**Background**

Public hospitals and rehabilitation centres are short of physiotherapists for routine back and leg massage. They want a massage robot: a robot arm on a wheeled cart that presses a warming radio-frequency head on a client lying on a couch. They buy by tender, and tenders score repair on site.

**Goals**

- Press with 20 to 80 N at 20 to 100 mm/s, leaning the head with the body's curve. Stop at 150 N.
- With the head plumb, reach 800 mm from the arm's upright axis, on skin 700 to 900 mm above the floor.
- Carry 5 kg at the tool flange, head included. The flange is ISO 9409-1-50-4-M6, so that other tools fit.
- Warm at 250 kHz and keep the skin under 45 °C.
- Provide a stop on the cart and one in the client's hand. If the drives fail, staff free the client without tools and with no more than 100 N.
- Let one person move the cart. The handle takes 250 N and the stop button a 200 N blow.
- Let a technician reach each joint's electronics without taking the arm apart.

**Constraints**

- Cart without arm: at most 950 x 550 mm. Complete: at most 135 kg.
- IEC 60601-1. No tipping on a 10° slope when moved, or 5° when treating.
- Mains parts are reached only with a tool, and covers pulled with 50 N still keep fingers out.
- 230 V, 1000 W, through a C14 inlet.
- The head is washed between clients. The arm's own cables don't hang outside it.
- 300 a year, at a factory cost of €18,000 or less.
- The maker builds medical carts and light robots. New tooling may cost €90,000 in all, and its largest milling machine takes 600 mm.

---

**What the couch asks of the arm**

The head's tip ends up 262 mm below the second wrist axis. On skin 900 mm high, the wrist therefore works at 1162 mm. I put the shoulder at 934 mm, about 100 mm above the deck, so the wrist is 228 mm above it. The wrist itself adds 102 mm of reach. To reach 800 mm, the two links must then span √(698² + 228²) = 734 mm. I choose 425 + 395 = 820 mm, which keeps the elbow bent at the limit.

A bridge over the couch would be stiffer, but it can't stand on 950 x 550 mm. A column with a level, folding arm needs less shoulder torque, but its head can't lean with a curved back. Six turning axes can do both.

**Torque at the shoulder and wrist**

With the arm level and the head fitted, I estimate 80 N m at the shoulder and 5 N m at the first wrist joint. The three large joints have a 1.3 N m motor and a 100:1 strain wave reducer: 1.3 x 100 x 0.67 efficiency = 87 N m rated, and the controller allows 150 N m peak. The three small joints are rated at 10 N m and peak at 28.

Pressing relieves the shoulder. At 150 N the wrist sees 150 x 0.102 = 15 N m, less about 4 from weight with the head plumb. That leaves 11, just over its rating and well under its peak. The spring-applied brakes hold 1.8 x 100 = 180 N m and 0.35 x 100 = 35 N m.

Six joints from only two sets of inner parts give 900 of each size a year. This serves the cost aim better than six sizes matched to their loads. The stronger shoulder that the payload calls for will make a third set, 300 a year, and leave 600 of the large one.

**Joining links without flanges to clean round**

Axial bolts would need flanges wider than the 116 mm barrels. Instead each output is a spigot, Ø92 or Ø57, in the neighbouring link's port. Eight radial screws hold it, a pin clocks it, and a silicone band covers the heads. At 150 N m of bending the worst M4 takes 4 x 150 / (8 x 0.092) = 815 N in shear.

Behind its side port each housing is wider than the port's mouth, so no solid die core could be drawn there. The housings are sand cast in A356 round one core and machined at three ends, which also keeps tooling cheap. The links are 6061 tubes, Ø88.9 and Ø76.2 with 3 mm walls, bonded and pinned to turned fittings and, at the elbow, to a plug on the casting. At the bored end of the upper tube, where 2.5 mm is left, 150 N m gives about 11 MPa.

**Wires through the middle**

Five loose strands carry 48 V, the bus and RF through centre tubes of 15.5 and 10.3 mm bore. They have no common jacket, so they bear the twist. They end in a plug under the pedestal, on a tail with slack. Each joint's drive board lies under its cap, behind three screws and a peel-off disc. A few open clips outside can guide an extra tool lead.

**A head that warms and can be washed**

Six stainless 316 electrodes stand on a 52 mm circle, 6 mm apart, with a skin probe in each gap, where the current crowds. Only PPSU carries the electrodes and the steel dome above them, so the RF floats. O-rings seal the floor, button and camera, and the contact cluster is bonded. Two set screws release the head.

The force sensor above it takes 400 N and 20 N m. A side force of 150 N at the tip would load it with 150 x 0.172 = 26 N m, so the arm gives way from 50 N sideways.

**Letting the client out**

In a power cut the battery backs a treating head off by 50 mm. If the drives are dead, a latching button frees the base's brake alone, and a helper swings the arm aside. Releasing every brake would drop the arm on the client, so shoulder, elbow and wrists have no release.

**Standing on a narrow track**

The front wheels stand 292 mm apart. The cart rights itself with 115 x 9.81 x 0.146 = 165 N m. Wheels 37 mm further out on each side would gain at most a quarter, but their slots in the chin would cut into the side skirts, which begin 168 mm from the middle. I keep the skirts whole, but the smaller margin calls for fold-out side feet, and a switch that holds the arm drawn in until they are down. When down they must stay within the 550 mm allowed, where they can right the cart with at most 115 x 9.81 x 0.275 = 310 N m. Their span has to be worked out, and they take up floor by the couch.

The frame is welded from 31.75 mm square S235 tube on a 9.5 mm plate, with 9 kg of ballast. An aluminium frame would save weight that has to come back as ballast. The base plate is 797 mm long, too long for the mill, so it is laser cut and finished on the router. The arm's bolt circle goes in a separate 216 x 256 mm pedestal plate, which the mill takes in one set-up.

**Large covers on a small tooling budget**

Injection tools for nine large covers would overrun €90,000. I vacuum form them from ABS to a 3 mm wall, and split them 168 mm from the middle so that each leaves its tool. Only small round trims and the joint caps are injection moulded.

Each side shell hangs by twelve headed studs in keyholes of the frame, and a screw in its grip stops it from being lifted. Blocks bonded inside the covers carry studs and screws. A fixture places them, and the adhesive takes up the forming scatter. Two fans draw air through 42 skirt slots and the open underside, and it leaves at the rear.

**Bought parts, assembly and service**

Motors, reducers, brakes, encoders, supplies, RF generator, computer and wheels are bought. The frame is welded and coated first, then takes ballast, wheels and electrics. Skirts, panels and deck follow. The arm is built on a bench, joint by joint, set on its foot and plugged in. The side shells go on last and come off first.

**Check against the brief**

- Reach: met. In the arm's own plane it is 890 mm at 900 mm high and more at 700. Leaning the head 30° toward the cart there cuts it to about 740.
- Force and speed: the joints suffice. 80 N puts 80 x 0.102 = 8 N m on the first wrist joint, rated 10, and 100 mm/s at 800 mm turns the base at 7 of its 180°/s. Force control and the 150 N stop are to be tested.
- Payload: missed for continuous work at full reach. With 5 kg in all, 3 more than head and sensor, the shoulder needs about 80 + 3 x 9.81 x 0.922 = 107 N m, above its 87 rating but under its peak, so for a short time only. A tool centred well ahead of the flange would take the first wrist joint over its 10 N m too, so the manual limits the centre of 5 kg to 30 mm ahead of the flange, and of 3 kg to 150 mm. The flange is itself 90 mm out, so 5 kg gives 5 x 9.81 x √(0.102² + 0.120²) = 7.7 N m, and the wrist's own weight adds about 2. That is too near 10 to trust, so the wrist must be weighed before the manual is fixed. The shoulder needs a motor and reducer rated for at least 118 N m, a tenth more because the 80 is an estimate, which means a third joint size.
- Flange: met, with four M6 on 50 mm, a 31.5 mm pilot and a 6 mm dowel hole.
- Warming: the bought RF generator works at 250 kHz. How well it warms is to be tested.
- Skin under 45 °C: to be tested. The RF cuts out unless all six probes read less.
- Stops: met. The client holds a bought, sealed, latching stop on a 3 m lead. It is packed with the cart, so the model shows only its socket. Each channel of the stop circuit runs through two of the socket's four poles and one normally closed contact of the stop, so an empty socket opens both channels too.
- Freeing the client: no tools needed. The backup supply cuts off drives and logic 60 s after a power cut, so the release button is fed from the battery through its own fuse, ahead of the cut-off. Left in, it drains a full battery in 48 x 2.5 / 7 = 17 hours. The controller therefore starts no treatment under a fifth of full charge, 24 Wh, which holds the 7 W brake open for 3 hours. About 65 N at mid forearm is an estimate to be tested, also with the arm drawn in, where the lever is shorter.
- Handle: met for a push along the cart. Its tube sees at most 250 x 0.212 / 4 = 13 N m, some 13 MPa, and each rear post about 6 N m, some 3 MPa.
- Stop button blow: to be tested. A cross rail backs the panel.
- Moving by one person: to be tested.
- Repair on site: met for reaching each joint's electronics, which lie under its cap, but missed for swapping them. The two RF cores run unbroken up through the bores of the encoder read head and the board, and down outside them, so neither comes away. These cores need a plug in each joint, small enough to pass through the bores.
- Size: met, 857 x 490 mm without the side feet, which must stay within 550 even when down. An arm folded along the cart can overhang one side by about 90 mm.
- Mass: met so far, 115 kg specified. Adding up the pieces gives nearer 119. Side feet, stud posts and the stronger shoulder must share the 16 kg left, which is to be checked.
- Slopes: I estimate 18° with the arm drawn in and 8° at full side reach. With 5 kg there, 75 - 3 x 9.81 x (0.922 - 0.146) = 52 N m are left, or about 8 x 52 / 75 = 5.5°. The 10° should hold, but 5.5° is too close to 5°, so the side feet must add margin. Both are to be tested.
- IEC 60601-1: to be tested, and side pushes are the weak spot. At full side reach about 75 N m are left, so 75 / 0.835 = 90 N at the deck tips the cart without side feet. The standard's test pushes with up to 220 N, as high as 1.5 m. Feet within 550 mm leave at most 310 - 90 = 220 N m at full side reach, enough for that push only up to 1 m. Their span must be worked out together with a limit on side reach. The controller limits head speed to 250 mm/s, and the cart is marked against leaning.
- Mains parts: met, a 3 mm hexagon key is needed for the side shells, and the other covers are screwed from inside.
- Covers pulled with 50 N: missed at the side shells' lower edge, which I expect to lift 19 to 33 mm. A finger enters there, but out of reach of mains terminals. More studs must hold that edge, their number to be worked out for 50 N. The frame has no tube so low between its middle and front posts, so short posts on the base plate must take them. The rear edge, by the mains parts, should lift 6 mm at most, to be tested.
- Supply: C14 inlet met. The 1000 W isn't shown. The 48 V supply alone can give that and the RF 150 more, so the controller needs a power cap, to be worked out and tested.
- Washing: to be tested. Cables inside: met.
- Volume: the processes suit 300 a year.
- Milling limit of 600 mm: the base plate goes to the router instead. The rear and middle posts are 629 mm long, so they must overhang the mill's table while their keyholes are cut.
- Cost and tooling: not costed, which must be done before release. Two joint sizes, formed covers, sand castings and a steel frame serve them, but the stronger shoulder adds a third size.

Joint travel is limited by software alone, without hard stops. Once the release button frees a dead base, nothing keeps a helper from overtwisting its strands, so the base needs a hard stop.

The model that follows still lacks:

- Holding up any release: side feet, lower studs with their posts, the base's hard stop, plugs in the RF cores at each joint, and the stronger shoulder.

design.py (build123d, millimetres) builds the pieces and their assembly, and ends with product, the parts list, where each made piece names the folder of its shop programs. Its other words: bodies: what moves as one, the first standing still; joins: how the copies of a body hold; joints: a tree, each at 0 in the pose drawn; couples: gears, screws, belts and cables; rolls: how it runs on the floor; cables: drawn only; order: each copy with the way it comes from, and how far; show: about six seconds of the product at work; along: threaded on before the wire is fixed; yearly: how many are made in a year; spec: the ratings, loads, sizes and flows of such a product; drives: what moves each axis; tools: tool points with their payload. Part 1 of 4:

FILE: design.py
"""Physiotherapy massage robot: a six-axis arm with a radio-frequency head on a wheeled cart."""

import functools
import math
from dataclasses import dataclass, replace

from build123d import *


INCH = 25.4

# ---------------------------------------------------------------- cart: outside
WALL = 3  # formed ABS covers
SEAM_Y, SEAM_GAP = 168, 0.6  # the side covers meet the middle ones here, so that each leaves its forming tool
DECK_Z, HUMP_Z, BAND_Z, DECK_SEAM_Z, SKIRT_Z, BELLY_Z = 835, 881, 730, 746, 186, 22
REAR_BAND_X, REAR_WAIST_X, REAR_FOOT_X, REAR_HEM_X = -374, -356, -403, -417
FRONT_X, FRONT_FOOT_X = 402, 406
RECESS_Y, FLANK_Y, FOOT_Y, POCKET_Y, SURROUND_Y, TRIM_Y = 194, 206, 214, 196, 234, 245
HUMP_X, HUMP_TOP_R, HUMP_FOOT_R = 175, 116, 178
SLOPE_X, SLOPE_ANGLE = 266, 46  # where the screen's slope leaves the hump
STEP_X, STEP_KNEE_Z, STEP_R = 222, 588, 182  # front edge of the side recess
TRIM_X, TRIM_Z, TRIM_D, SURROUND_D = 247, 162, 198, 264
SKIRT_HEM = [(-440, 99), (-272, 86, 0, 60), (-174, 34, 0, 40), (440, 32)]
VENT_AT, VENT_SIZE, VENT_PITCH, VENT_STAGGER, VENT_COUNT = (-179, 122), (18, 7), (39.5, -15), 9, (7, 3)
LOUVRE_Y, LOUVRE_Z, LOUVRE_SIZE = 70, (167, 177, 195, 205, 215, 225), (72, 3.4)
INLET_Z, INLET_SIZE = 186, (30, 57)
GRIP_AT, GRIP_ANGLE, GRIP_SIZE = (262, 722), -50, (150, 54)
PORT_AT, PORT_D = (-232, 755), 16
PANEL_DEPTH = 18  # of the socket and the buttons, behind the side shells' outside
SIDE_BUTTONS = {"Release button": PORT_AT, "Reset button": (285, 610), "Power switch": (285, 470)}  # on the left side: one under the arm, two by the screen
STOP_Z, STOP_DISH_D, STOP_DISH, STOP_HOLE = 610, 76, 12, 22.3
SCREEN_DOWN, SCREEN_SIZE, SCREEN_R, SCREEN_OPENING = 110, (300, 210), 32, (242, 122)
HANDLE_Z, HANDLE_X, HANDLE_D, HANDLE_R = 699, -418, INCH * 9 / 8, 58
RING_D, RING_H, DECK_HOLE = 212, 7, 156
PAD_X, PAD_D, PAD_H = 156, 166, 8

# ---------------------------------------------------------------- arm
ARM_X, SHOULDER_Z, FOOT_DROP = -227, 934, 152
UPPER_ARM, FOREARM, ELBOW_OFFSET = 425, 395, 128
BASE_TURN, UPPER_LEAN, FOREARM_RISE, HEAD_TILT = 15, 37.7, 4.2, 3
UPPER_TUBE_D, FORE_TUBE_D, LINK_WALL = 3.5 * INCH, 3 * INCH, 3
JOINT_GAP = 1  # between two links that turn on each other
FIT = 0.04  # taken off a spigot that slides in a bored seat
REGISTER = 0.02  # taken off a pilot that centres a reducer, bearing or encoder
GLUE, PIN_GLUE = 0.1, 0.3  # play of a plug that is bonded in a machined bore, and of a pin that is bonded in a drilled hole
DOWEL_FIT = 0.03  # holes are reamed so much under an m6 dowel to grip it, and over to slide on it
KEY_PIN, KEY_PROUD, KEY_DEEP = (3, 6), 2.2, 3.5  # the pin that clocks a spigot in its port: its size, how far it stands out, and how far it lies behind the port's face
RADIAL_SCREWS, RADIAL_LENGTH = 8, 16  # round each port


@dataclass(frozen=True)
class JointSize:
    """One size of joint. Its z runs from the output toward the cap, and is 0 on the axis of the side port, which looks along x."""

    name: str
    barrel: float  # housing: outside diameter, wall, output end, cap end, port's end face
    wall: float
    nose: float
    tail: float
    port: float
    spigot: float  # output flange in the next port: diameter and depth
    depth: float
    band: float  # thickness of the band over the radial screws
    screw: float  # size of the screws, and their number in the reducer's outer and inner ring
    counts: tuple
    cap_flat: float
    cap_disc: float
    cap_top: float
    reducer: float  # strain wave unit: outside, its two bolt circles, circular spline, flexspline
    outer_pcd: float
    inner_pcd: float
    spline: float
    flex: float
    stack: tuple  # z of: circular spline, inner race, flexspline flange, bearing plate, casing flange, lip, lip's back
    casing: float  # motor: casing, stator, air gap, rotor bore
    stator: float
    air_gap: float
    rotor_bore: float
    stator_z: tuple
    bearing: tuple  # bore, outside, width, inner ring's outside
    seal: tuple  # lip seals behind and before the reducer: bore, outside, width
    output_seal: tuple
    shaft_bore: float
    tube: float  # centre tube and its wall
    tube_wall: float
    tube_bearing: tuple  # at its far end; sizes as for bearing
    hub: float  # the brake hub's hexagon, across flats
    key_angle: float  # where the clocking pin stands between the screws
    brake: float  # brake: outside, its screws' circle, z of its two faces
    brake_pcd: float
    brake_z: tuple
    post_pcd: float  # standoffs and drive board
    board: float
    lead: float  # diameter of each power core


LARGE = JointSize("Large", barrel=116, wall=4.5, nose=-65, tail=60, port=72, spigot=92, depth=12, band=3, screw=4, counts=(12, 16), cap_flat=92, cap_disc=78, cap_top=88.5,
              reducer=110, outer_pcd=102, inner_pcd=77, spline=85, flex=63, stack=(-64, -55, -38, -35, -30, -25, -13),
              casing=92, stator=85, air_gap=52, rotor_bore=32, stator_z=(-19, 12), bearing=(25, 37, 7, 28.8), seal=(25, 35, 4), output_seal=(30, 37, 4),
              shaft_bore=20, tube=INCH * 3 / 4, tube_wall=1.8, tube_bearing=(17, 23, 4, 19.2), hub=INCH * 11 / 8, key_angle=0,
              brake=76, brake_pcd=67, brake_z=(24, 45), post_pcd=60, board=98, lead=2)
SMALL = JointSize("Small", barrel=78, wall=4, nose=-51, tail=45, port=50, spigot=57, depth=9, band=2, screw=3, counts=(8, 8), cap_flat=60, cap_disc=46, cap_top=67.5,
              reducer=70, outer_pcd=64, inner_pcd=44, spline=50, flex=36, stack=(-50, -44, -32, -30, -26, -22, -12),
              casing=58, stator=50, air_gap=30, rotor_bore=21, stator_z=(-17, 0), bearing=(17, 26, 5, 19.9), seal=(17, 23, 3), output_seal=(20, 26, 4),
              shaft_bore=13.5, tube=INCH / 2, tube_wall=1.2, tube_bearing=(12, 18, 4, 14.2), hub=INCH, key_angle=45 / 4,
              brake=54, brake_pcd=44, brake_z=(10, 24), post_pcd=36, board=66, lead=1.6)
NECKED = replace(SMALL, port=78)  # wrist 2 stands further from wrist 1


# ================================================================ modelling helpers
def outline(points, plane=Plane.XY):
    """A face through corners (a, b), (a, b, chamfer) or (a, b, 0, radius)."""
    spots, legs = [Vector(p[0], p[1]) for p in points], []
    for k, (p, here) in enumerate(zip(points, spots)):
        back, on = (spots[k - 1] - here).normalized(), (spots[(k + 1) % len(spots)] - here).normalized()
        half = math.radians(back.get_angle(on)) / 2
        cut = p[3] / math.tan(half) if len(p) > 3 else p[2] if len(p) > 2 else 0
        crown = [here + (back + on).normalized() * (p[3] / math.sin(half) - p[3])] if len(p) > 3 else []
        legs.append([here + back * cut, *crown, here + on * cut])
    edges = []
    for leg, after in zip(legs, legs[1:] + legs[:1]):
        if len(leg) == 3:
            edges.append(Edge.make_three_point_arc(*leg))
        edges += [Edge.make_line(a, b) for a, b in ([leg] if len(leg) == 2 else []) + [(leg[-1], after[0])] if (a - b).length > 1e-6]
    return plane * Face(Wire(edges))


def turned(points):
    """Revolves a half section of (radius, z) corners about Z."""
    revolve(outline(points, Plane.XZ), Axis.Z)


def ring(outside, inside, low, high, edge=0.0):
    """The half section of a plain ring, with its edges broken."""
    corners = [(inside / 2, low), (outside / 2, low), (outside / 2, high), (inside / 2, high)]
    return [(r, z, edge if r else 0) for r, z in corners]


def circle(pcd, count, start=0.0):
    return [(pcd / 2 * math.cos(a), pcd / 2 * math.sin(a)) for k in range(count) for a in [math.radians(start + 360 * k / count)]]


def corners(x, y):
    return [(-x, -y), (x, -y), (x, y), (-x, y)]


def facing(at, way, x=None):
    """A place whose z looks along way."""
    return Plane(Vector(at), x_dir=x, z_dir=Vector(way)).location


def spokes(radius, z, count, start=0.0):
    """Places round Z that look outward."""
    return [Rot(0, 0, start + 360 * k / count) * Pos(radius, 0, z) * Rot(0, 90, 0) for k in range(count)]


CLEAR = {2: 2.4, 2.5: 2.9, 3: 3.4, 4: 4.5, 5: 5.5, 6: 6.6, 8: 9}
PITCH = {2: 0.4, 2.5: 0.45, 3: 0.5, 4: 0.7, 5: 0.8, 6: 1, 8: 1.25, 12: 1.75, 16: 2}
HEAD = {2: 3.8, 2.5: 4.5, 3: 5.5, 4: 7, 5: 8.5, 6: 10, 8: 13}


@dataclass(frozen=True)
class Holes:
    """Like holes, each drilled down the z of its place. tap: the length of thread; sink: a countersink's diameter; recess: a counterbore's diameter and depth;
    point: the height of the drill's point over its radius."""

    places: list
    d: float
    depth: float
    tap: float = 0
    sink: float = 0
    recess: tuple = ()
    through: bool = True
    ream: bool = False
    pitch: float = 0
    point: float = 0.36


def on_face(spots, z, up=1):
    return [Pos(x, y, z) * Rot(0 if up > 0 else 180, 0, 0) for x, y in spots]


def tapped(places, d, length, through=False, pitch=0):
    return Holes(places, d, length if through else length + 3 * PITCH[d], tap=length, through=through, pitch=pitch or PITCH[d])


def drill(*patterns):
    """Cuts the holes into the part that is being built. A blind hole ends in the drill's point."""
    for h in patterns:
        r = h.d / 2
        core = r - h.pitch / 2 if h.tap and not h.through else r
        mouth = [(h.sink / 2, 1), (h.sink / 2, 0), (r, r - h.sink / 2)] if h.sink else [(h.recess[0] / 2, 1), (h.recess[0] / 2, -h.recess[1]), (r, -h.recess[1])] if h.recess else [(r, 1)]
        thread = [(r, -h.tap), (core, -h.tap)] if core < r else []
        tool = Solid.revolve(outline([(0, 1), *mouth, *thread, (core, -h.depth), (0, -h.depth - (0 if h.through else h.point * core))], Plane.XZ.rotated((0, 0, 45))), 360, Axis.Z)
        add([place * tool for place in h.places], mode=Mode.SUBTRACT)


# ================================================================ the cart's skin
def ease(value, start, end):
    """0 at start and 1 at end, with a smooth ramp between."""
    t = min(max((value - start) / (end - start), 0), 1)
    return t * t * (3 - 2 * t)


def mix(a, b, share):
    return a + (b - a) * share


def rounded(a, b, ra, rb):
    """How far a point lies outside an edge rounded ra by rb, from how far it lies outside the edge's two faces."""
    p, q = max(a / ra + 1, 0), max(b / rb + 1, 0)
    return (math.hypot(p, q) - 1) * (ra * p * p + rb * q * q) / (p * p + q * q) if p or q else max(a, b)


def flank(x, z):
    """Half the cart's width: recess, raised front band, foot, vent pocket and wheel surround."""
    wheel = math.hypot(x - TRIM_X, z - TRIM_Z)
    step = rounded(rounded(x - STEP_X, 0.73 * (x - STEP_X) + 0.68 * (z - STEP_KNEE_Z), 16, 16), STEP_R - wheel, 16, 16)
    soft = mix(17, 80, ease(z, 620, 790))
    y = mix(RECESS_Y, FLANK_Y, ease(step, -soft, soft))
    y = mix(y, FOOT_Y, ease(z, 275, 190))
    y = mix(y, POCKET_Y, ease(rounded(z - 146, 0.78 * (-228 - x) + 0.63 * (z - 130), 20, 20), 14, -14))
    return mix(y, SURROUND_Y, ease(wheel, 176, 112))


def rear(z):
    """The rear face: top band, waist, foot and flared hem. The band leans 2 degrees for draft."""
    x = mix(REAR_WAIST_X, REAR_BAND_X + 0.035 * (z - BAND_Z), ease(z, BAND_Z - 18, BAND_Z + 14))
    return mix(mix(x, REAR_FOOT_X, ease(z, 282, 200)), REAR_HEM_X, ease(z, 137, 80))


def front(y, z):
    """The front face, with its foot and the dish round the stop button."""
    return mix(FRONT_X, FRONT_FOOT_X, ease(z, 320, 180)) - STOP_DISH * ease(math.hypot(y, z - STOP_Z), STOP_DISH_D / 2 + 4, 18)


def roof(x, y):
    """The deck, and the hump that rises from it round the pad and widens toward the screen."""
    reach = math.hypot(min(x - HUMP_X, 0), y) - 60 * ease(x, HUMP_X - 50, HUMP_X + 110)
    return mix(DECK_Z, HUMP_Z, ease(reach, HUMP_FOOT_R, HUMP_TOP_R))


SLOPE_SIN, SLOPE_COS = math.sin(math.radians(SLOPE_ANGLE)), math.cos(math.radians(SLOPE_ANGLE))


def skin(x, y, z):
    """How far a point lies outside the covers."""
    y, low = abs(y), ease(z, 150, 40)
    side = y - flank(x, z)
    if x < 0:
        radius = mix(110, 90, ease(z, 282, 200))
        walls = rounded(rounded(rear(z) - x, side, radius, radius), BELLY_Z - z, 35, 38)
    else:
        chin = rounded(x - front(y, z), BELLY_Z - z, 150, 115)
        walls = rounded(chin, side, mix(mix(70, 60, ease(z, 320, 180)), 38, low) if x > 140 else 38, mix(mix(85, 105, ease(z, 320, 180)), 35, low))
    top = rounded(z - roof(x, y), (x - SLOPE_X) * SLOPE_SIN + (z - HUMP_Z) * SLOPE_COS, 10, 10) if z > 600 else z - DECK_Z
    edge = mix(32, mix(10, 48, ease(y, 100, 185)), ease(x, 150, 280))
    return rounded(walls, max(top, z - roof(x, y)), edge, edge)


def fan(low, high, step, before=0, after=0):
    """Starts and leans of rays along one side of a cover: upright between low and high, and fanning out by so many degrees at the ends."""
    count, leans = round((high - low) / step), lambda angle: [math.tan(math.radians(a)) for a in range(5, angle + 1, 5)]
    return [*((low, -t) for t in leans(before)[::-1]), *((mix(low, high, k / count), 0) for k in range(count + 1)), *((high, t) for t in leans(after))]


RAYS = {"side": lambda: [[((x, -100, z), (u, -1, v)) for x, u in fan(-265, 300, 10, 70, 65)] for z, v in fan(120, 740, 10, 65, 70)],
        "deck": lambda: [[((x, y, 700), (u, 0, 1)) for y, _ in fan(-172, 172, 7)] for x, u in fan(-265, 290, 8, 80, 80)],
        "rear": lambda: [[((-200, y, z), (-1, 0, 0)) for y, _ in fan(-174, 174, 8)] for z, _ in fan(74, 754, 7)],
        "front": lambda: [[((255, y, z), (1, 0, v)) for y, _ in fan(-176, 176, 7)] for z, v in fan(140, 756, 7, 70)],
        "seam": lambda: [[((x, -y, 700), (u, 0, 1)) for y, _ in fan(SEAM_Y - STRIP[0] / 2, SEAM_Y + STRIP[0] / 2, 4)] for x, u in fan(-265, 290, 8, 55, 55)]}
STRIP, BOND = (24, 2), 0.1  # the strip under each of the deck's seams, and a bond line
LAYERS = {"seam": (WALL + BOND, WALL + BOND + STRIP[1])}


def reach_skin(start, way, depths):
    """The points that lie so deep under the place where a ray meets the skin."""
    near, far, size = 0, 300, math.hypot(*way)
    at = lambda t: [s + t * w / size for s, w in zip(start, way)]
    for _ in range(20):
        near, far = ((near + far) / 2, far) if skin(*at((near + far) / 2)) < 0 else (near, (near + far) / 2)
    x, y, z = at(near)
    normal = Vector(skin(x + 1, y, z) - skin(x - 1, y, z), skin(x, y + 1, z) - skin(x, y - 1, z), skin(x, y, z + 1) - skin(x, y, z - 1)).normalized()
    return [Vector(x, y, z) - normal * depth for depth in depths]


@functools.cache
def sheet_faces(name):
    """The outer and the inner face of one side of the cart, each lofted through its sections."""
    rows = [[reach_skin(*ray, LAYERS.get(name, (0, WALL))) for ray in row] for row in RAYS[name]()]
    section = lambda row, k: Wire([Edge.make_spline([pair[k] for pair in row], parameters=list(range(len(row))))])
    return [Shell.make_loft([section(row, k) for row in rows]).face() for k in (0, 1)]


@functools.cache
def formed(name):
    """That side as a sheet of even wall, before it is trimmed."""
    outer, inner = sheet_faces(name)
    solid = Solid(Shell([outer, inner, *(Face.make_surface_from_curves(a, b) for a, b in zip(outer.edges(), inner.edges()))]))
    return solid.fix()


def skirt_line(gap, hem):
    """Side view of all that lies under the seam between white and grey: the skirt line and the arch over the wheel trim."""
    with BuildSketch() as grey:
        add(outline([*hem, (hem[-1][0], SKIRT_Z + gap), (hem[0][0], SKIRT_Z + gap)]))
        with Locations((TRIM_X, TRIM_Z + 3)):
            Circle(SURROUND_D / 2 + gap)
        nooks = [v for v in grey.vertices().filter_by_position(Axis.Y, SKIRT_Z - 1, SKIRT_Z + 1) if abs(v.X - TRIM_X) < SURROUND_D / 2 + 5]
        fillet(nooks, 30 - gap)
    return grey.sketch


SIDE_FACE = Plane.XZ.offset(SEAM_Y - 10)
MIDDLE = 2 * SEAM_Y - SEAM_GAP
VENTS = [(VENT_AT[0] + k * VENT_PITCH[0] + row * VENT_STAGGER, VENT_AT[1] + row * VENT_PITCH[1]) for row in range(VENT_COUNT[1]) for k in range(VENT_COUNT[0])]
GRIP_RIM = 5
SLOPE = Plane((SLOPE_X + SCREEN_DOWN * SLOPE_COS, 0, HUMP_Z - SCREEN_DOWN * SLOPE_SIN), x_dir=(0, 1, 0), z_dir=(SLOPE_SIN, 0, SLOPE_COS))


def strip(name, low, high, end=500):
    """A middle cover between two heights, and behind x = end."""
    return formed(name) & Solid.make_box(500 + end, MIDDLE, high - low, Plane((-500, -MIDDLE / 2, low)))


@functools.cache
def side_blank():
    return formed("side") & Solid.make_box(1000, 100, 1000, Plane((-500, -100 - SEAM_Y - SEAM_GAP / 2, 0)))


def grip_opening():
    return Pos(*GRIP_AT) * Rot(0, 0, GRIP_ANGLE) * grip_slot(GRIP_RIM)


SHELL_HEM, PORT_HOLE = [(x, 0) for x in (SKIRT_HEM[0][0], SKIRT_HEM[-1][0])], PORT_D + 0.6


@functools.cache
def side_shell():
    with BuildPart() as shell:
        add(side_blank())
        with BuildSketch(SIDE_FACE):
            add(skirt_line(SEAM_GAP / 2, SHELL_HEM))
            add(grip_opening())
        extrude(amount=100, mode=Mode.SUBTRACT)
    return shell.part


def make_right_shell():
    with BuildPart() as shell:
        add(side_shell())
        with BuildSketch(SIDE_FACE), Locations(PORT_AT):
            Circle(PORT_HOLE / 2)
        extrude(amount=100, mode=Mode.SUBTRACT)
    return shell.part


def make_left_shell():
    with BuildPart() as shell:
        add(side_shell())
        with BuildSketch(SIDE_FACE), Locations(*SIDE_BUTTONS.values()):
            Circle(PORT_HOLE / 2)
        extrude(amount=100, mode=Mode.SUBTRACT)
        mirror(about=Plane.XZ, mode=Mode.REPLACE)
    return shell.part


def make_seam_strip(side):
    """Half of its width is stuck under the deck's edge; the side shell slides over the other half."""
    with BuildPart() as lap:
        add(formed("seam"))
        if side > 0:
            mirror(about=Plane.XZ, mode=Mode.REPLACE)
    return lap.part


@functools.cache
def make_right_skirt():
    with BuildPart() as skirt:
        add(side_blank())
        with BuildSketch(SIDE_FACE):
            Rectangle(1000, 2000)
            add(skirt_line(-SEAM_GAP / 2, SKIRT_HEM), mode=Mode.SUBTRACT)
            with Locations(VENTS):
                SlotOverall(*VENT_SIZE)
        extrude(amount=100, mode=Mode.SUBTRACT)
    return skirt.part


def make_left_skirt():
    with BuildPart() as skirt:
        add(make_right_skirt())
        mirror(about=Plane.XZ, mode=Mode.REPLACE)
    return skirt.part


BEZEL_SCREWS = corners(SCREEN_OPENING[0] / 2 + 9, 42)
DECK_HOLES = Holes([SLOPE.location * place for place in on_face(BEZEL_SCREWS, 0)], CLEAR[4], WALL + 1)


def deck_openings():
    """For the arm's foot and for the back of the screen."""
    with BuildSketch(Plane.XY.offset(BAND_Z)) as openings:
        with Locations((ARM_X, 0)):
            Circle(DECK_HOLE / 2)
        with Locations((SLOPE.origin.X + 2, 0)):
            RectangleRounded(SCREEN_OPENING[1], SCREEN_OPENING[0], 5)
    return openings.sketch


def make_deck():
    with BuildPart() as deck:
        add(strip("deck", DECK_SEAM_Z + SEAM_GAP / 2, HUMP_Z + 5))
        extrude(deck_openings(), amount=HUMP_Z - BAND_Z, mode=Mode.SUBTRACT)
        drill(DECK_HOLES)
    return deck.part


REAR_FACE, REAR_HEM_Z, REAR_EDGE_X = Plane.YZ.offset(-330), SKIRT_HEM[0][1] - 3, -316
LOUVRES = [(side * LOUVRE_Y, z) for side in (-1, 1) for z in LOUVRE_Z]
POST_Y = 106
HANDLE_ENDS, HANDLE_HOLE = [(side * POST_Y, HANDLE_Z) for side in (-1, 1)], 31
INLET_OPENING = (INLET_SIZE[0] + 2, INLET_SIZE[1] + 2, 4)


def rear_cover(low, high):
    with BuildPart() as cover:
        add(strip("rear", low, high, REAR_EDGE_X))
        with BuildSketch(REAR_FACE):
            with Locations((0, INLET_Z)):
                RectangleRounded(*INLET_OPENING)
            with Locations(LOUVRES):
                SlotOverall(*LOUVRE_SIZE)
            with Locations(HANDLE_ENDS):
                Circle(HANDLE_HOLE / 2)
        extrude(amount=-100, mode=Mode.SUBTRACT)
    return cover.part


def make_rear_panel():
    return rear_cover(SKIRT_Z + SEAM_GAP / 2, DECK_SEAM_Z - SEAM_GAP / 2)


def make_rear_skirt():
    return rear_cover(REAR_HEM_Z, SKIRT_Z - SEAM_GAP / 2)


def make_front_panel():
    with BuildPart() as panel:
        add(strip("front", SKIRT_Z + SEAM_GAP / 2, DECK_SEAM_Z - SEAM_GAP / 2))
        with BuildSketch(Plane.YZ.offset(FRONT_X - 30)), Locations((0, STOP_Z)):
            Circle(STOP_HOLE / 2)
        extrude(amount=40, mode=Mode.SUBTRACT)
    return panel.part


WHEEL_NOTCH = (86, 60, 14)  # the wheels' slots run up into the chin
WHEEL_NOTCHES = [(325, side * 153) for side in (-1, 1)]


def make_front_skirt():
    with BuildPart() as skirt:
        add(strip("front", SKIRT_HEM[-1][1], SKIRT_Z - SEAM_GAP / 2))
        with BuildSketch(), Locations(WHEEL_NOTCHES):
            RectangleRounded(*WHEEL_NOTCH)
        extrude(amount=100, mode=Mode.SUBTRACT)
    return skirt.part


# ================================================================ trim on the covers
TRIM_RISE, TRIM_WALL = TRIM_Y - SURROUND_Y, 2.5  # the mouldings' wall


def trim_section():
    r, rim = TRIM_D / 2, 6
    return [(0, TRIM_RISE), (0, TRIM_RISE - TRIM_WALL), (r / 2, TRIM_RISE - TRIM_WALL, 0, 600), (r - 3, rim - TRIM_WALL, 0, 1), (r - 2.8, 0), (r, 0), (r - 0.12, rim, 0, 3), (r / 2, TRIM_RISE, 0, 600)]


def make_wheel_trim():
    with BuildPart() as trim:
        turned(trim_section())
    return trim.part


def ring_section():
    r, bore = RING_D / 2, LARGE.barrel / 2 + 1.5
    return [(bore, RING_H), (bore + 0.1, RING_H - TRIM_WALL), (r - 11, RING_H - TRIM_WALL, 0, 3), (r - 7, 0), (r, 0), (r - 0.03, 1.2), (r - 9, RING_H, 0, 8)]


def make_arm_ring():
    with BuildPart() as collar:
        turned(ring_section())
    return collar.part


RING_SEAL = (LARGE.barrel + 18, LARGE.barrel - 1.5, 2)  # outside, bore, thickness; it hugs the arm's foot under the ring


def ring_seal_outline():
    with BuildSketch() as flat:
        Circle(RING_SEAL[0] / 2)
        Circle(RING_SEAL[1] / 2, mode=Mode.SUBTRACT)
    return flat.sketch


def make_arm_ring_seal():
    with BuildPart() as seal:
        extrude(ring_seal_outline(), amount=RING_SEAL[2])
    return seal.part


def pad_section():
    r = PAD_D / 2
    return [(0, PAD_H), (0, PAD_H - TRIM_WALL), (r - 11, PAD_H - TRIM_WALL, 0, 3), (r - 5, 0), (r, 0), (r - 0.03, 1.2), (r - 9, PAD_H, 0, 10)]


def make_hump_pad():
    with BuildPart() as pad:
        turned(pad_section())
    return pad.part


GRIP_DEPTH, GRIP_PROUD, GRIP_WINDOW = 9, 2.5, 2


GRIP_SPIGOT, GRIP_MOUTH, GRIP_BEVELS = GRIP_RIM + 0.6, 11, (1.5, 3.5)


def grip_slot(less):
    """The grip's outline, drawn in by so much all round."""
    with BuildSketch() as slot:
        SlotOverall(GRIP_SIZE[0] - 2 * less, GRIP_SIZE[1] - 2 * less)
    return slot.sketch


def make_grip_rim():
    """z = 0 lies on the side shell."""
    with BuildPart() as rim:
        extrude(grip_slot(0), amount=GRIP_PROUD)
        chamfer(rim.edges().group_by(Axis.Z)[-1], GRIP_BEVELS[0])
        extrude(grip_slot(GRIP_SPIGOT), amount=-GRIP_DEPTH)
        extrude(grip_slot(GRIP_MOUTH), amount=GRIP_DEPTH, both=True, mode=Mode.SUBTRACT)
        chamfer(rim.faces().sort_by(Axis.Z)[-1].inner_wires()[0].edges(), GRIP_BEVELS[1])
    return rim.part


GRIP_LOCK = -37  # along the grip: a black screw in its dark floor locks the side shell to the frame


def grip_window_outline():
    with BuildSketch() as flat:
        add(grip_slot(GRIP_RIM + 1))
        with Locations((GRIP_LOCK, 0)):
            Circle(CLEAR[6] / 2, mode=Mode.SUBTRACT)
    return flat.sketch


def make_grip_window():
    with BuildPart() as window:
        extrude(grip_window_outline(), amount=GRIP_WINDOW)
    return window.part


BEZEL_H, BEZEL_RIM, BEZEL_ROUND, GLASS = 15, 6, 4, 2
DISPLAY = (232, 148, 16)  # 10.1 inch touch panel behind its glass
BEZEL_WINDOW = (DISPLAY[0] + 2, DISPLAY[1] + 2, 8)
BEZEL_HOLES = tapped(on_face(BEZEL_SCREWS, 0, -1), 4, 8)


def make_screen_bezel():
    """z = 0 lies on the deck's slope."""
    with BuildPart() as bezel:
        with BuildSketch():
            RectangleRounded(*SCREEN_SIZE, SCREEN_R)
        extrude(amount=BEZEL_H)
        fillet(bezel.edges().group_by(Axis.Z)[-1], BEZEL_ROUND)
        with BuildSketch(Plane.XY.offset(BEZEL_H)):
            RectangleRounded(SCREEN_SIZE[0] - 2 * BEZEL_RIM, SCREEN_SIZE[1] - 2 * BEZEL_RIM, SCREEN_R - BEZEL_RIM)
        extrude(amount=-GLASS, mode=Mode.SUBTRACT)
        with BuildSketch():
            RectangleRounded(*BEZEL_WINDOW)
        extrude(amount=BEZEL_H, mode=Mode.SUBTRACT)
        drill(BEZEL_HOLES)
    return bezel.part


def make_touch_screen():
    with BuildPart() as screen:
        with BuildSketch(Plane.XY.offset(BEZEL_H - GLASS)):
            RectangleRounded(SCREEN_SIZE[0] - 2 * BEZEL_RIM - 0.6, SCREEN_SIZE[1] - 2 * BEZEL_RIM - 0.6, SCREEN_R - BEZEL_RIM - 0.3)
        extrude(amount=GLASS + 0.5)
        with BuildSketch(Plane.XY.offset(BEZEL_H - GLASS)):
            RectangleRounded(*DISPLAY[:2], 7)
        extrude(amount=-DISPLAY[2])
    return screen.part


POST, POST_WALL, POST_X = 1.25 * INCH, 3, (-313, -141, 359)  # welded frame
HANDLE_WALL, PLUG_LIP = 2, 3
HANDLE_START = POST_X[0] - POST / 2 - PLUG_LIP


def make_handle():
    with BuildPart() as handle:
        with BuildLine(Plane.XY.offset(HANDLE_Z)):
            FilletPolyline((HANDLE_START, -POST_Y), (HANDLE_X, -POST_Y), (HANDLE_X, POST_Y), (HANDLE_START, POST_Y), radius=HANDLE_R)
        with BuildSketch(Plane.YZ.offset(HANDLE_START)), Locations(HANDLE_ENDS[0]):
            Circle(HANDLE_D / 2)
            Circle(HANDLE_D / 2 - HANDLE_WALL, mode=Mode.SUBTRACT)
        sweep()
    return handle.part


# ================================================================ housings and links
PORT = Rot(0, 90, 0)  # turns a joint's z into the direction of the port that takes its output


def size_of(j):
    return LARGE if j.name == LARGE.name else SMALL


def next_joint(j):
    """Where the joint whose output enters this housing's port has its origin."""
    return Pos(j.port + JOINT_GAP - j.nose, 0, 0) * PORT


def mouth(j):
    """z of the end face of the port that takes this joint's output."""
    return j.nose - JOINT_GAP


def band_width(j):
    return 11 if size_of(j) is LARGE else 9


def band_seat(j):
    return j.barrel / 2 - j.band


def radial_places(j, radius):
    return spokes(radius, mouth(j) - band_width(j) / 2, RADIAL_SCREWS, 180 / RADIAL_SCREWS)


def port_holes(j, at=Location()):
    """Countersunk holes round a port, for the screws that hold this joint's spigot."""
    return Holes([at * place for place in radial_places(j, band_seat(j))], CLEAR[j.screw], band_seat(j) - j.spigot / 2 + 1, sink=2.24 * j.screw + 0.2)


def spigot_holes(j):
    return tapped(radial_places(j, j.spigot / 2), j.screw, RADIAL_LENGTH - (band_seat(j) - j.spigot / 2) + 1.5)


def key_place(j):
    return spokes(j.spigot / 2, mouth(j) - KEY_DEEP, 1, j.key_angle)[0]


def key_hole(place, pin=KEY_PIN):
    return Holes([place], pin[0] - DOWEL_FIT, pin[1] - KEY_PROUD + 0.7, through=False, ream=True, point=0.6)


def notch_size(pin=KEY_PIN, deep=KEY_DEEP):
    """The notch for a pin that lies so deep behind a port's face: width, how far its round end's centre lies outside the bore, depth."""
    return pin[0] + 0.05, KEY_PROUD + 0.2, deep + pin[0] / 2 + 0.5


def cut_notch(place, face, pin=KEY_PIN, deep=KEY_DEEP):
    """Cuts the notch for a clocking pin. face: 1 if the port's face lies above the pin, -1 if under it."""
    width, out, depth = notch_size(pin, deep)
    with BuildSketch(Plane(place * Plane.ZY.location).offset(face * deep)) as notch:
        SlotCenterToCenter(2 * out, width)
    extrude(notch.sketch, amount=depth, both=True, mode=Mode.SUBTRACT)


def port_way(j):
    """Diameter of the cored way behind a port's seat."""
    return j.spigot - 8


def machine_port(j, at):
    """Cuts a port's face, the band's seat, the spigot's seat with its lead-in and notch, and the radial holes."""
    seat, z, bore, far = band_seat(j), mouth(j), j.spigot / 2, j.barrel / 2 + 10
    cut = outline([(0, z + 20), (far, z + 20), (far, z - band_width(j)), (seat, z - band_width(j)), (seat, z), (bore, z, 0.5), (bore, z - j.depth), (0, z - j.depth)], Plane.XZ)
    add(at * Solid.revolve(cut, 360, Axis.Z), mode=Mode.SUBTRACT)
    drill(port_holes(j, at))
    cut_notch(at * key_place(j), 1)


@functools.cache
def housing_skin(j):
    """Barrel and port with the blend between them, all three ends overlong."""
    with BuildPart() as body:
        Cylinder(j.barrel / 2, 3 * j.barrel, rotation=(0, 0, 180))
        with BuildSketch(Plane.YZ):
            Circle(j.barrel / 2 - 1)
        extrude(amount=1.5 * j.barrel)
        fillet([e for e in body.edges() if e.geom_type not in (GeomType.LINE, GeomType.CIRCLE)], j.wall + 1)
    return body.part


CAST_STOCK = 2  # on the faces of a casting that are machined


@functools.cache
def housing_core(j, more=0):
    """The room in a housing as cast; more carries it on past the three ends."""
    r, lip, back = j.barrel / 2 - j.wall, j.stack[5], j.stack[6]
    nose, way, neck = j.reducer / 2 - CAST_STOCK, port_way(j) / 2, j.port - j.depth
    with BuildPart() as room:
        add(PORT * Solid.revolve(outline([(0, 0), (r - 2, 0), (r - 2, neck - 9), (way, neck - 3), (way, j.port + 5 + more), (0, j.port + 5 + more)], Plane.XZ), 360, Axis.Z))
        turned_off = [(0, -j.barrel), (j.barrel / 2 + 0.5, -j.barrel), (j.barrel / 2 + 0.5, back), (0, back)]
        revolve(outline(turned_off, Plane.XZ).rotate(Axis.Z, 180), Axis.Z, mode=Mode.SUBTRACT)
        turned([(0, j.nose - 5 - more), (nose, j.nose - 5 - more), (nose, lip - CAST_STOCK, 0, 2), (j.casing / 2 - CAST_STOCK, lip - CAST_STOCK, 0, 2), (j.casing / 2 - CAST_STOCK, back), (r, back, 0, 2), (r, j.tail + 5 + more), (0, j.tail + 5 + more)])
    return room.part


CAP_SEAT, CAP_RIM = 4, 2  # the recess for the cap's lip: its depth, and the rim that it leaves


def outer_screws(j):
    return circle(j.outer_pcd, j.counts[0], 180 / j.counts[0])


def lip_holes(j):
    return tapped(on_face(outer_screws(j), j.stack[5], -1), j.screw, j.stack[6] - j.stack[5] + 1, through=True)


def casing_pin(j):
    """It clocks the motor casing in the housing."""
    return [(-j.outer_pcd / 2, 0)]


def lip_pin_hole(j):
    return Holes(on_face(casing_pin(j), j.stack[5], -1), KEY_PIN[0] + DOWEL_FIT, 4, through=False, ream=True, point=0.6)


def cap_seat(j):
    return j.barrel - 2 * CAP_RIM


def reducer_seat(j):
    return j.reducer / 2 + 0.05


def housing(j):
    seat, lip = reducer_seat(j), j.stack[5]
    with BuildPart() as casting:
        add(housing_skin(j))
        with Locations((0, 0, (j.nose + j.tail) / 2)):
            Box(2 * j.port + 10, 2 * j.barrel, j.tail - j.nose, mode=Mode.INTERSECT)
        add(housing_core(j), mode=Mode.SUBTRACT)
        revolve(outline([(0, j.nose - 1), (seat + 0.5, j.nose - 1), (seat + 0.5, j.nose), (seat, j.nose + 0.5), (seat, lip), (j.casing / 2, lip, 0.5), (j.casing / 2, j.stack[6] + 1), (0, j.stack[6] + 1)], Plane.XZ), Axis.Z, mode=Mode.SUBTRACT)
        with Locations((0, 0, j.tail)):
            Cylinder(cap_seat(j) / 2, 2 * CAP_SEAT, mode=Mode.SUBTRACT)
        machine_port(size_of(j), next_joint(j))
        drill(lip_holes(j), lip_pin_hole(j))
    return casting.part


def make_large_housing():
    return housing(LARGE)


def make_wrist_housing():
    return housing(SMALL)


def make_necked_housing():
    return housing(NECKED)


# The foot stands in the first joint's coordinates. Its flange: 149 across, four M8 on 132.
FOOT_D, FOOT_PCD, FOOT_FLANGE = 149, 132, 12
FOOT_HOLES = Holes(on_face(circle(FOOT_PCD, 4, 45), FOOT_FLANGE - FOOT_DROP), CLEAR[8], FOOT_FLANGE)
FOOT_DOWELS = Holes(on_face(circle(FOOT_PCD, 2), FOOT_FLANGE - FOOT_DROP), 6 + DOWEL_FIT, FOOT_FLANGE, ream=True)


def foot_section():
    z, top, r = -FOOT_DROP, mouth(LARGE), LARGE.barrel / 2
    return [(r - 7, z), (FOOT_D / 2, z, 0.5), (FOOT_D / 2, z + FOOT_FLANGE, 0.5), (r, z + FOOT_FLANGE), (r, top - band_width(LARGE)), (band_seat(LARGE), top - band_width(LARGE)), (band_seat(LARGE), top),
            (LARGE.spigot / 2, top, 0.5), (LARGE.spigot / 2, top - LARGE.depth), (port_way(LARGE) / 2, top - LARGE.depth), (port_way(LARGE) / 2, top - LARGE.depth - 4), (r - 7, top - LARGE.depth - 14)]


def make_arm_foot():
    with BuildPart() as foot:
        turned(foot_section())
        drill(FOOT_HOLES, FOOT_DOWELS, port_holes(LARGE))
        cut_notch(key_place(LARGE), 1)
    return foot.part


# The elbow: x along the forearm, z toward the elbow joint. Each round section runs from a point on its back to one in its crook.
ELBOW_PORT = ELBOW_OFFSET + mouth(LARGE)
ELBOW_END, ELBOW_PLUG = 140, 26
ELBOW_ROWS = [((-58, 51), (58, 51)), ((-56.5, 32), (58.5, 49)), ((-49, 8), (60, 47)), ((-33, -15), (63, 45)), ((-7, -33), (68, 43)),
              ((26, -42), (76, 41.5)), ((62, -42), (88, 40)), ((100, -39.5), (108, 39)), ((124, -38.4), (126, 38.3)), ((ELBOW_END, -FORE_TUBE_D / 2), (ELBOW_END, FORE_TUBE_D / 2))]


def pipe(rows):
    """A solid lofted through round sections that stand square to the XZ plane."""
    spans = [[Vector(x, 0, z) for x, z in row] for row in rows]
    halves = [[Edge.make_three_point_arc(a, (a + b) / 2 + Vector(0, side * (b - a).length / 2, 0), b) for a, b in spans] for side in (-1, 1)]
    ends = [Face(Wire([half[k] for half in halves])) for k in (0, -1)]
    return Solid(Shell([*(Shell.make_loft([Wire([arc]) for arc in half]).face() for half in halves), *ends])).fix()


def inset(row, wall):
    a, b = Vector(*row[0]), Vector(*row[1])
    step = (b - a).normalized() * wall
    return tuple(a + step)[:2], tuple(b - step)[:2]


@functools.cache
def elbow_skin():
    return pipe(ELBOW_ROWS)


ELBOW_BORE = FORE_TUBE_D - 2 * LINK_WALL - 10
ELBOW_NECK_WALL = 6  # the wall thickens steadily toward the plug, so that the casting freezes toward the riser there


@functools.cache
def elbow_core(more=0):
    """The room in the elbow as cast; it narrows behind the port's seat and in the tube's plug."""
    way, bore, first, last = port_way(LARGE) / 2, ELBOW_BORE / 2, ELBOW_PORT - LARGE.depth - 2, ELBOW_END - 6
    with BuildPart() as room:
        add(pipe([((-way - 1, first), (way + 1, first)), ((-51, 30), (50, 45)), *(inset(row, LARGE.wall) for row in ELBOW_ROWS[2:8]),
                  inset(ELBOW_ROWS[8], ELBOW_NECK_WALL), ((last, -bore - 1), (last, bore + 1))]))
        with BuildSketch(Plane.XY.offset(first)):
            Circle(way)
        extrude(amount=LARGE.depth + 7 + more)
        with BuildSketch(Plane.YZ.offset(last)):
            Circle(bore)
        extrude(amount=ELBOW_PLUG + 11 + more)
    return room.part


def pin_places(diameter, z):
    return spokes(diameter / 2, z, 2, 90)


LINK_PIN, LINK_PIN_LENGTH = 4, 8  # dowels through the bonded joints
SOCKET_WALL = 2.5  # what is left of a link tube's wall where its ends are bored


def plug_radius(tube):
    return tube / 2 - SOCKET_WALL - GLUE / 2


ELBOW_PINS = Holes([PORT * place for place in pin_places(2 * plug_radius(FORE_TUBE_D), ELBOW_END + 8)], LINK_PIN - DOWEL_FIT, 7, ream=True)


def make_elbow():
    plug = plug_radius(FORE_TUBE_D)
    with BuildPart() as elbow:
        add(elbow_skin())
        with BuildSketch(Plane.XY.offset(ELBOW_ROWS[0][0][1])):
            Circle(band_seat(LARGE) + 1)
        extrude(amount=band_width(LARGE))
        add(PORT * Solid.revolve(outline([(0, ELBOW_END), (plug, ELBOW_END), (plug, ELBOW_END + ELBOW_PLUG, 0.8), (0, ELBOW_END + ELBOW_PLUG)], Plane.XZ), 360, Axis.Z))
        add(elbow_core(), mode=Mode.SUBTRACT)
        machine_port(LARGE, Pos(0, 0, ELBOW_OFFSET))
        drill(ELBOW_PINS)
    return elbow.part


FITTING_COLLAR, FITTING_PLUG, FITTING_PIN = 3, 26, 7  # the tubes' end fittings


def fitting_section(j, tube):
    """A tube's end fitting: it stands in a port as a joint's output does."""
    z, r, plug = mouth(j), j.spigot / 2 - FIT / 2, plug_radius(tube)
    collar, way, end = max(tube / 2, r + 1.5), j.spigot / 2 - 14, z + FITTING_COLLAR + FITTING_PLUG
    return [(way, z - j.depth + 0.5, 1), (r, z - j.depth + 0.5, 0.5), (r, z), (collar, z), (collar, z + FITTING_COLLAR), (plug, z + FITTING_COLLAR), (plug, end, 0.8), (plug - 4.5, end, 0.5), (plug - 4.5, z + FITTING_COLLAR + 2), (way, z + FITTING_COLLAR)]


def fitting_pins(j, tube):
    return Holes(pin_places(2 * plug_radius(tube), mouth(j) + FITTING_COLLAR + FITTING_PIN), LINK_PIN - DOWEL_FIT, 6, ream=True)


def fitting(j, tube):
    with BuildPart() as end:
        turned(fitting_section(j, tube))
        drill(spigot_holes(j), fitting_pins(j, tube), key_hole(key_place(j)))
    return end.part


def make_upper_arm_fitting():
    return fitting(LARGE, UPPER_TUBE_D)


def make_forearm_fitting():
    return fitting(SMALL, FORE_TUBE_D)


UPPER_TUBE_FROM = LARGE.port + FITTING_COLLAR
UPPER_TUBE = UPPER_ARM - 2 * UPPER_TUBE_FROM
FORE_TUBE = FOREARM - ELBOW_END - SMALL.port - FITTING_COLLAR
UPPER_TUBE_PINS = Holes([*pin_places(UPPER_TUBE_D, FITTING_PIN), *pin_places(UPPER_TUBE_D, UPPER_TUBE - FITTING_PIN)], LINK_PIN + PIN_GLUE, LINK_WALL + 1)
FORE_TUBE_PINS = Holes([*pin_places(FORE_TUBE_D, 8), *pin_places(FORE_TUBE_D, FORE_TUBE - FITTING_PIN)], LINK_PIN + PIN_GLUE, LINK_WALL + 1)


def link_section(diameter, length):
    r, deep = diameter / 2, FITTING_PLUG + 1
    end = [(r - LINK_WALL, deep + 0.5), (r - SOCKET_WALL, deep), (r - SOCKET_WALL, 0, 0.5), (r, 0)]
    return [*end, *((p[0], length - p[1], *p[2:]) for p in end[::-1])]


def link_tube(diameter, length, pins):
    with BuildPart() as tube:
        turned(link_section(diameter, length))
        drill(pins)
    return tube.part


def make_upper_arm_tube():
    return link_tube(UPPER_TUBE_D, UPPER_TUBE, UPPER_TUBE_PINS)


def make_forearm_tube():
    return link_tube(FORE_TUBE_D, FORE_TUBE, FORE_TUBE_PINS)


SNUG = 0.975  # the silicone sleeves are moulded under size, and stretched on


def collar_section():
    z, seat, r, tube = mouth(LARGE), SNUG * band_seat(LARGE), LARGE.barrel / 2, SNUG * UPPER_TUBE_D / 2
    return [(seat, z - band_width(LARGE)), (r, z - band_width(LARGE)), (r, z + 2, 0, 3), (tube + 4, z + 14, 0, 1), (tube, z + 14), (tube, z + 8), (seat - 4, z + 4), (seat, z)]


def make_arm_collar():
    """The grey sleeve over the screws and pins at each end of the upper arm."""
    with BuildPart() as collar:
        turned(collar_section())
    return collar.part


def band_section(j):
    return ring(j.barrel, 2 * SNUG * band_seat(j), mouth(j) - band_width(j), mouth(j))


def band(j):
    with BuildPart() as sleeve:
        turned(band_section(j))
    return sleeve.part


def make_large_band():
    return band(LARGE)


def make_small_band():
    return band(SMALL)


CAP_WALL, CAP_DISC, POST_LOW, BOARD, HEAD_FLOOR = 2.4, 1, 10, 1.6, 1.5  # what lies under a cap


def board_z(j):
    return j.brake_z[1] + HEAD_FLOOR + POST_LOW


def cap_holes(j):
    return Holes(on_face(circle(j.post_pcd, 3, 60), j.cap_top - CAP_DISC), CLEAR[3], CAP_WALL + 1, sink=6.9)


CAP_CROWN = 4  # the disc lies in a raised crown, which stands on the cap's sloping shoulder

def cap_section(j):
    r, top, lip, flat = j.barrel / 2, j.cap_top, cap_seat(j) / 2 - 0.2, j.cap_flat / 2
    knee, ledge, ceiling = top - (r - flat) - 1, top - CAP_CROWN, top - CAP_DISC - CAP_WALL
    return [(0, top - CAP_DISC), (0, ceiling), (flat - 2.4, ceiling, 0, 0.8), (flat - 2.2, ledge - 1.7, 0, 1), (flat + 2.5, ledge - 3.2, 0, 2), (lip - 1.5, knee - 0.5, 0, 2),
            (lip - 1.3, j.tail - 3), (lip - 0.1, j.tail - 3, 0.3), (lip, j.tail), (r, j.tail), (r - 0.3, knee + 0.5, 0, 3), (flat + 4, ledge - 1.2, 0, 4), (flat + 0.2, ledge, 0, 0.5), (flat, top, 0, 1.5),
            (j.cap_disc / 2 + 0.25, top), (j.cap_disc / 2 + 0.2, top - CAP_DISC)]


def cap(j):
    with BuildPart() as lid:
        turned(cap_section(j))
        drill(cap_holes(j))
    return lid.part


def cap_disc(j):
    with BuildPart() as disc:
        with BuildSketch():
            Circle(j.cap_disc / 2)
        extrude(amount=CAP_DISC)
    return disc.part


def make_large_cap():
    return cap(LARGE)


def make_small_cap():
    return cap(SMALL)


def make_large_cap_disc():
    return cap_disc(LARGE)


def make_small_cap_disc():
    return cap_disc(SMALL)


CLIP_WALL, CLIP_SLIT, CLIP_EAR = 2.4, 1.5, (8, 3, 9)  # the ears: how far they stand out, and their thickness under the head and at the thread


def clip_screw(diameter):
    """Where the clamp screw's head bears; the slit looks along -x."""
    return facing((-diameter / 2 - CLIP_WALL - CLIP_EAR[0] / 2, CLIP_SLIT / 2 + CLIP_EAR[1], 0), (0, 1, 0))


def cable_clip(diameter, width, hook_at, hook):
    """A slit band round a tube, with an open guide for an outside lead. hook: its width and height."""
    r, (wide, high) = diameter / 2 + CLIP_WALL, hook
    with BuildPart() as clip:
        with BuildSketch():
            Circle(r)
            with Locations((-r - CLIP_EAR[0] / 2 + 1.5, (CLIP_EAR[1] - CLIP_EAR[2]) / 2)):
                RectangleRounded(CLIP_EAR[0] + 3, CLIP_SLIT + sum(CLIP_EAR[1:]), 1.5)
            guide = [(r - 2, -wide / 2), (r + high, -wide / 2, 0, 2), (r + high, wide / 8), (r + high - 3, wide / 8), (r + high - 3, 4 - wide / 2), (r + 3, 4 - wide / 2), (r + 3, wide / 2 - 4), (r + 0.6 * high, wide / 2 - 4), (r + 0.6 * high, wide / 2, 0, 1.5), (r - 2, wide / 2)]
            add(outline(guide).rotate(Axis.Z, hook_at))
            Circle(diameter / 2, mode=Mode.SUBTRACT)
            with Locations((-r, 0)):
                Rectangle(30, CLIP_SLIT, mode=Mode.SUBTRACT)
        extrude(amount=width / 2, both=True)
        at = clip_screw(diameter)
        drill(Holes([at], 3.2, CLIP_EAR[1] + 1), Holes([at], 2.3, CLIP_SLIT + sum(CLIP_EAR[1:]) + 1))
    return clip.part


def make_forearm_clip():
    return cable_clip(FORE_TUBE_D, 20, 105, (30, 18))


def make_upper_arm_clip():
    return cable_clip(UPPER_TUBE_D, 20, 90, (22, 10))


def make_wrist_clip():
    return cable_clip(SMALL.barrel, 9, 105, (22, 12))


# ================================================================ tool stack and head, in the last joint's coordinates
FLANGE_Z, FLANGE_RING_Z, FLANGE_D, FLANGE_PCD, FLANGE_PILOT = -90, -85, 63, 50, 31.5  # ISO 9409-1-50-4-M6
SENSOR_Z, COUPLING_Z, COUPLING_D, SOCKET, SENSOR_PCD = -108, -138, 76, (48, 18), 62
HEAD_D, HEAD_Z, HEAD_WALL, HEAD_ROOF, HEAD_FLOOR_T, HEAD_PCD = 110, -211, 7, 6, 5, 103
TOOL_DOWEL = (16, 9)  # its length, and how deep it sits in the flange
TOOL_WAY, HEAD_WAY = 14, 11.5  # for the cables
CONNECTOR, CONNECTOR_MATE = (20, 16, 28), 9  # the head's connector: bore in the coupling, nose, bore in the head; how far its halves enter each other
CONNECTOR_KEY, CONNECTOR_FLAT = (3, 1.5), 1.5  # the rib by which a keyway clocks each half: width and height; the flat on the nose
HEAD_PIN, HEAD_PIN_DEEP = (4, 8), 13  # the head's key is in its notch 4 before the connector's halves meet
TOOL_SOCKET_Z, HEAD_BUTTON_Z, BUTTON_ANGLE, HEAD_DOT_Z, HEAD_DOTS, SIDE_DOT_Z = -70, -175, -12, -201, 40, (-176, -183)
HEAD_DOT_DEPTH = 2  # the ring of small holes and the two in the side are blind, so that the head stays sealed
DOME_D, DOME_NECK, DOME_Z, DOME_PCD, CARRIER_T = 72, 27, -232, 19, 5
ELECTRODES, ELECTRODE_D, ELECTRODE_PCD, ELECTRODE_H = 6, 20, 52, 25  # their number and flanks
# Only insulators carry the electrodes and the dome: the carrier, whose rim lines the dome, and the clear window in the head's floor. No RF reaches the light board.
DOME_WALL, DOME_PILOT, CARRIER_RIM, WINDOW_D, WINDOW_T, ELECTRODE_STUB = 1.5, 2, (2.5, 6), 90, 10, 6
PROBE_PCD, PROBE_D = 40, 3  # a skin probe stands in each gap between two electrodes, where the current crowds
CAMERA_THREAD, CAMERA_LENGTH = 16, 18  # the black barrel in the head's side is the camera; the wrist turns it down to scan the client

FLANGE_HOLES = (tapped(on_face(circle(FLANGE_PCD, 4, 45), FLANGE_Z, -1), 6, 11), Holes(on_face(circle(FLANGE_PCD, 1), FLANGE_Z, -1), 6, TOOL_DOWEL[1], through=False, ream=True))
TOOL_SOCKET_PLACE = spokes(SMALL.barrel / 2, TOOL_SOCKET_Z, 1, -8)[0]
TOOL_SOCKET_HOLE = tapped([TOOL_SOCKET_PLACE], 8, 25, through=True, pitch=1)


def flange_section():
    z, r, seat = mouth(SMALL), SMALL.barrel / 2, band_seat(SMALL)
    return [(TOOL_WAY / 2, FLANGE_Z + 6), (FLANGE_PILOT / 2, FLANGE_Z + 6), (FLANGE_PILOT / 2, FLANGE_Z, 0.5), (FLANGE_D / 2, FLANGE_Z, 0.5), (FLANGE_D / 2, FLANGE_RING_Z), (r, FLANGE_RING_Z, 0.5), (r, z - band_width(SMALL)),
            (seat, z - band_width(SMALL)), (seat, z), (SMALL.spigot / 2, z, 0.5), (SMALL.spigot / 2, z - SMALL.depth), (16, z - SMALL.depth), (16, FLANGE_Z + 12), (TOOL_WAY / 2, FLANGE_Z + 12, 1)]


def make_tool_flange():
    with BuildPart() as flange:
        turned(flange_section())
        drill(port_holes(SMALL), *FLANGE_HOLES, TOOL_SOCKET_HOLE)
        cut_notch(key_place(SMALL), 1)
    return flange.part


SENSOR_RECESS = 7
SENSOR_THREADS = circle(SENSOR_PCD, 4)


def make_force_sensor():
    with BuildPart() as sensor:
        turned([(TOOL_WAY / 2, SENSOR_Z), (SMALL.barrel / 2, SENSOR_Z, 0.8), (SMALL.barrel / 2, FLANGE_Z, 0.8), (FLANGE_PILOT / 2 - 0.02, FLANGE_Z), (FLANGE_PILOT / 2 - 0.02, FLANGE_Z + 4, 0.5), (TOOL_WAY / 2, FLANGE_Z + 4)])
        drill(Holes(on_face(circle(FLANGE_PCD, 4, 45), SENSOR_Z, -1), CLEAR[6], FLANGE_Z - SENSOR_Z, recess=(11, SENSOR_RECESS)), Holes(on_face(circle(FLANGE_PCD, 1), FLANGE_Z), 6, TOOL_DOWEL[0] - TOOL_DOWEL[1] + 0.1),
              Holes(on_face(SENSOR_THREADS, SENSOR_Z, -1), 4, 10), Holes(spokes(SMALL.barrel / 2, FLANGE_Z - 8, 2, 70), 5, 3))
    return sensor.part


COUPLING_RECESS = 22
DIMPLE, DIMPLE_SEAT = (5.5, 1.5), 2  # in the head's spigot: the set screws' tips sit in them, so the head can neither turn nor drop


def set_screw_places(diameter):
    """Two, square to each other, press the spigot against the socket's far side."""
    return spokes(diameter / 2, COUPLING_Z + SOCKET[1] / 2 + 3, 4, 65)[:2]


COUPLING_HOLES = (Holes(on_face(SENSOR_THREADS, COUPLING_Z, -1), CLEAR[4], SENSOR_Z - COUPLING_Z, recess=(8, COUPLING_RECESS)), tapped(set_screw_places(COUPLING_D), 5, (COUPLING_D - SOCKET[0]) / 2 + 1, through=True))


HEAD_KEY = spokes(SOCKET[0] / 2, COUPLING_Z + HEAD_PIN_DEEP, 1, 225)[0]  # clear of the set screws and the bolts
COUPLING_FLOOR = COUPLING_Z + SOCKET[1] + 1


def coupling_section():
    bore = CONNECTOR[0] / 2
    return [(bore, SENSOR_Z, 0.5), (bore, COUPLING_FLOOR, 0.5), (SOCKET[0] / 2, COUPLING_FLOOR), (SOCKET[0] / 2, COUPLING_Z, 0.8), (COUPLING_D / 2, COUPLING_Z, 0.5), (COUPLING_D / 2, SENSOR_Z, 1.2)]


def connector_key(bore, low, high, play=0.0, mode=Mode.SUBTRACT):
    """The keyway in a connector's bore, or the rib that stands in it."""
    width, height = CONNECTOR_KEY
    with Locations((bore / 2, 0, (low + high) / 2)):
        Box(2 * height - play, width - play, high - low, mode=mode)


def make_head_coupling():
    with BuildPart() as coupling:
        turned(coupling_section())
        drill(*COUPLING_HOLES)
        cut_notch(HEAD_KEY, -1, HEAD_PIN, HEAD_PIN_DEEP)
        connector_key(CONNECTOR[0], COUPLING_FLOOR, SENSOR_Z)
    return coupling.part


CONNECTOR_ENDS, CONNECTOR_MOUTH = (SENSOR_Z - 2, COUPLING_Z - HEAD_ROOF - 2), COUPLING_FLOOR - 3  # where its leads leave, and where its halves meet


def connector_nose(play):
    with BuildSketch(Plane.XY.offset(CONNECTOR_MOUTH - CONNECTOR_MATE - play)) as nose:
        Circle(CONNECTOR[1] / 2 + play)
        with Locations((CONNECTOR[1] - CONNECTOR_FLAT + play, 0)):
            Rectangle(CONNECTOR[1], CONNECTOR[1], mode=Mode.SUBTRACT)
    return nose.sketch


def make_coupling_connector():
    r, z = CONNECTOR[0] / 2 - GLUE / 2, COUPLING_FLOOR
    with BuildPart() as half:
        turned([(0, z - 2), (r + 2.5, z - 2), (r + 2.5, z), (r, z), (r, CONNECTOR_ENDS[0], 0.5), (0, CONNECTOR_ENDS[0])])
        extrude(connector_nose(0), amount=CONNECTOR_MATE + 1)
        chamfer(half.edges().group_by(Axis.Z)[0], 1)
        connector_key(CONNECTOR[0], z, CONNECTOR_ENDS[0] - 1, GLUE, Mode.ADD)
    return half.part


def make_head_connector():
    r, z, low = CONNECTOR[2] / 2 - GLUE / 2, CONNECTOR_MOUTH, CONNECTOR_ENDS[1]
    with BuildPart() as half:
        turned([(0, low), (r + 3, low), (r + 3, low + 2), (r, low + 2), (r, z, 0.5), (0, z)])
        extrude(connector_nose(0.15), amount=CONNECTOR_MATE + 1, mode=Mode.SUBTRACT)
        chamfer(half.faces().sort_by(Axis.Z)[-1].inner_wires()[0].edges(), 1)
        connector_key(CONNECTOR[2], low + 2, z - 1, GLUE, Mode.ADD)
    return half.part


CORD, GROOVE = 1.5, (2, 1.15)  # all O-rings, and their grooves: width and depth
# Button and camera seat on spot faces, each over an O-ring that its flange squeezes 23 % in a counterbore
BUTTON_THREAD, BUTTON_LENGTH, SPOT_DEPTH, SEAL_LAND = 12, 14, 1.4, 1
BUTTON_PLACE, CAMERA_PLACE = (spokes(HEAD_D / 2 - SPOT_DEPTH, HEAD_BUTTON_Z, 1, angle)[0] for angle in (BUTTON_ANGLE, BUTTON_ANGLE + 180))
HEAD_PORTS = {"Button": (BUTTON_PLACE, BUTTON_THREAD), "Camera": (CAMERA_PLACE, CAMERA_THREAD)}


def sealed_flange(thread):
    return thread + 2 * (GROOVE[0] + SEAL_LAND)


def seal_seat(place, thread):
    """The spot face and the O-ring's counterbore."""
    crown = [place * Pos(0, 0, SPOT_DEPTH)]
    return Holes(crown, sealed_flange(thread) + 1, SPOT_DEPTH), Holes(crown, thread + 2 * GROOVE[0], SPOT_DEPTH + GROOVE[1])


FLOOR_SCREWS, FLOOR_TOP, WINDOW_TOP = circle(HEAD_PCD, 4, 49.5), HEAD_Z + HEAD_FLOOR_T, HEAD_Z + WINDOW_T
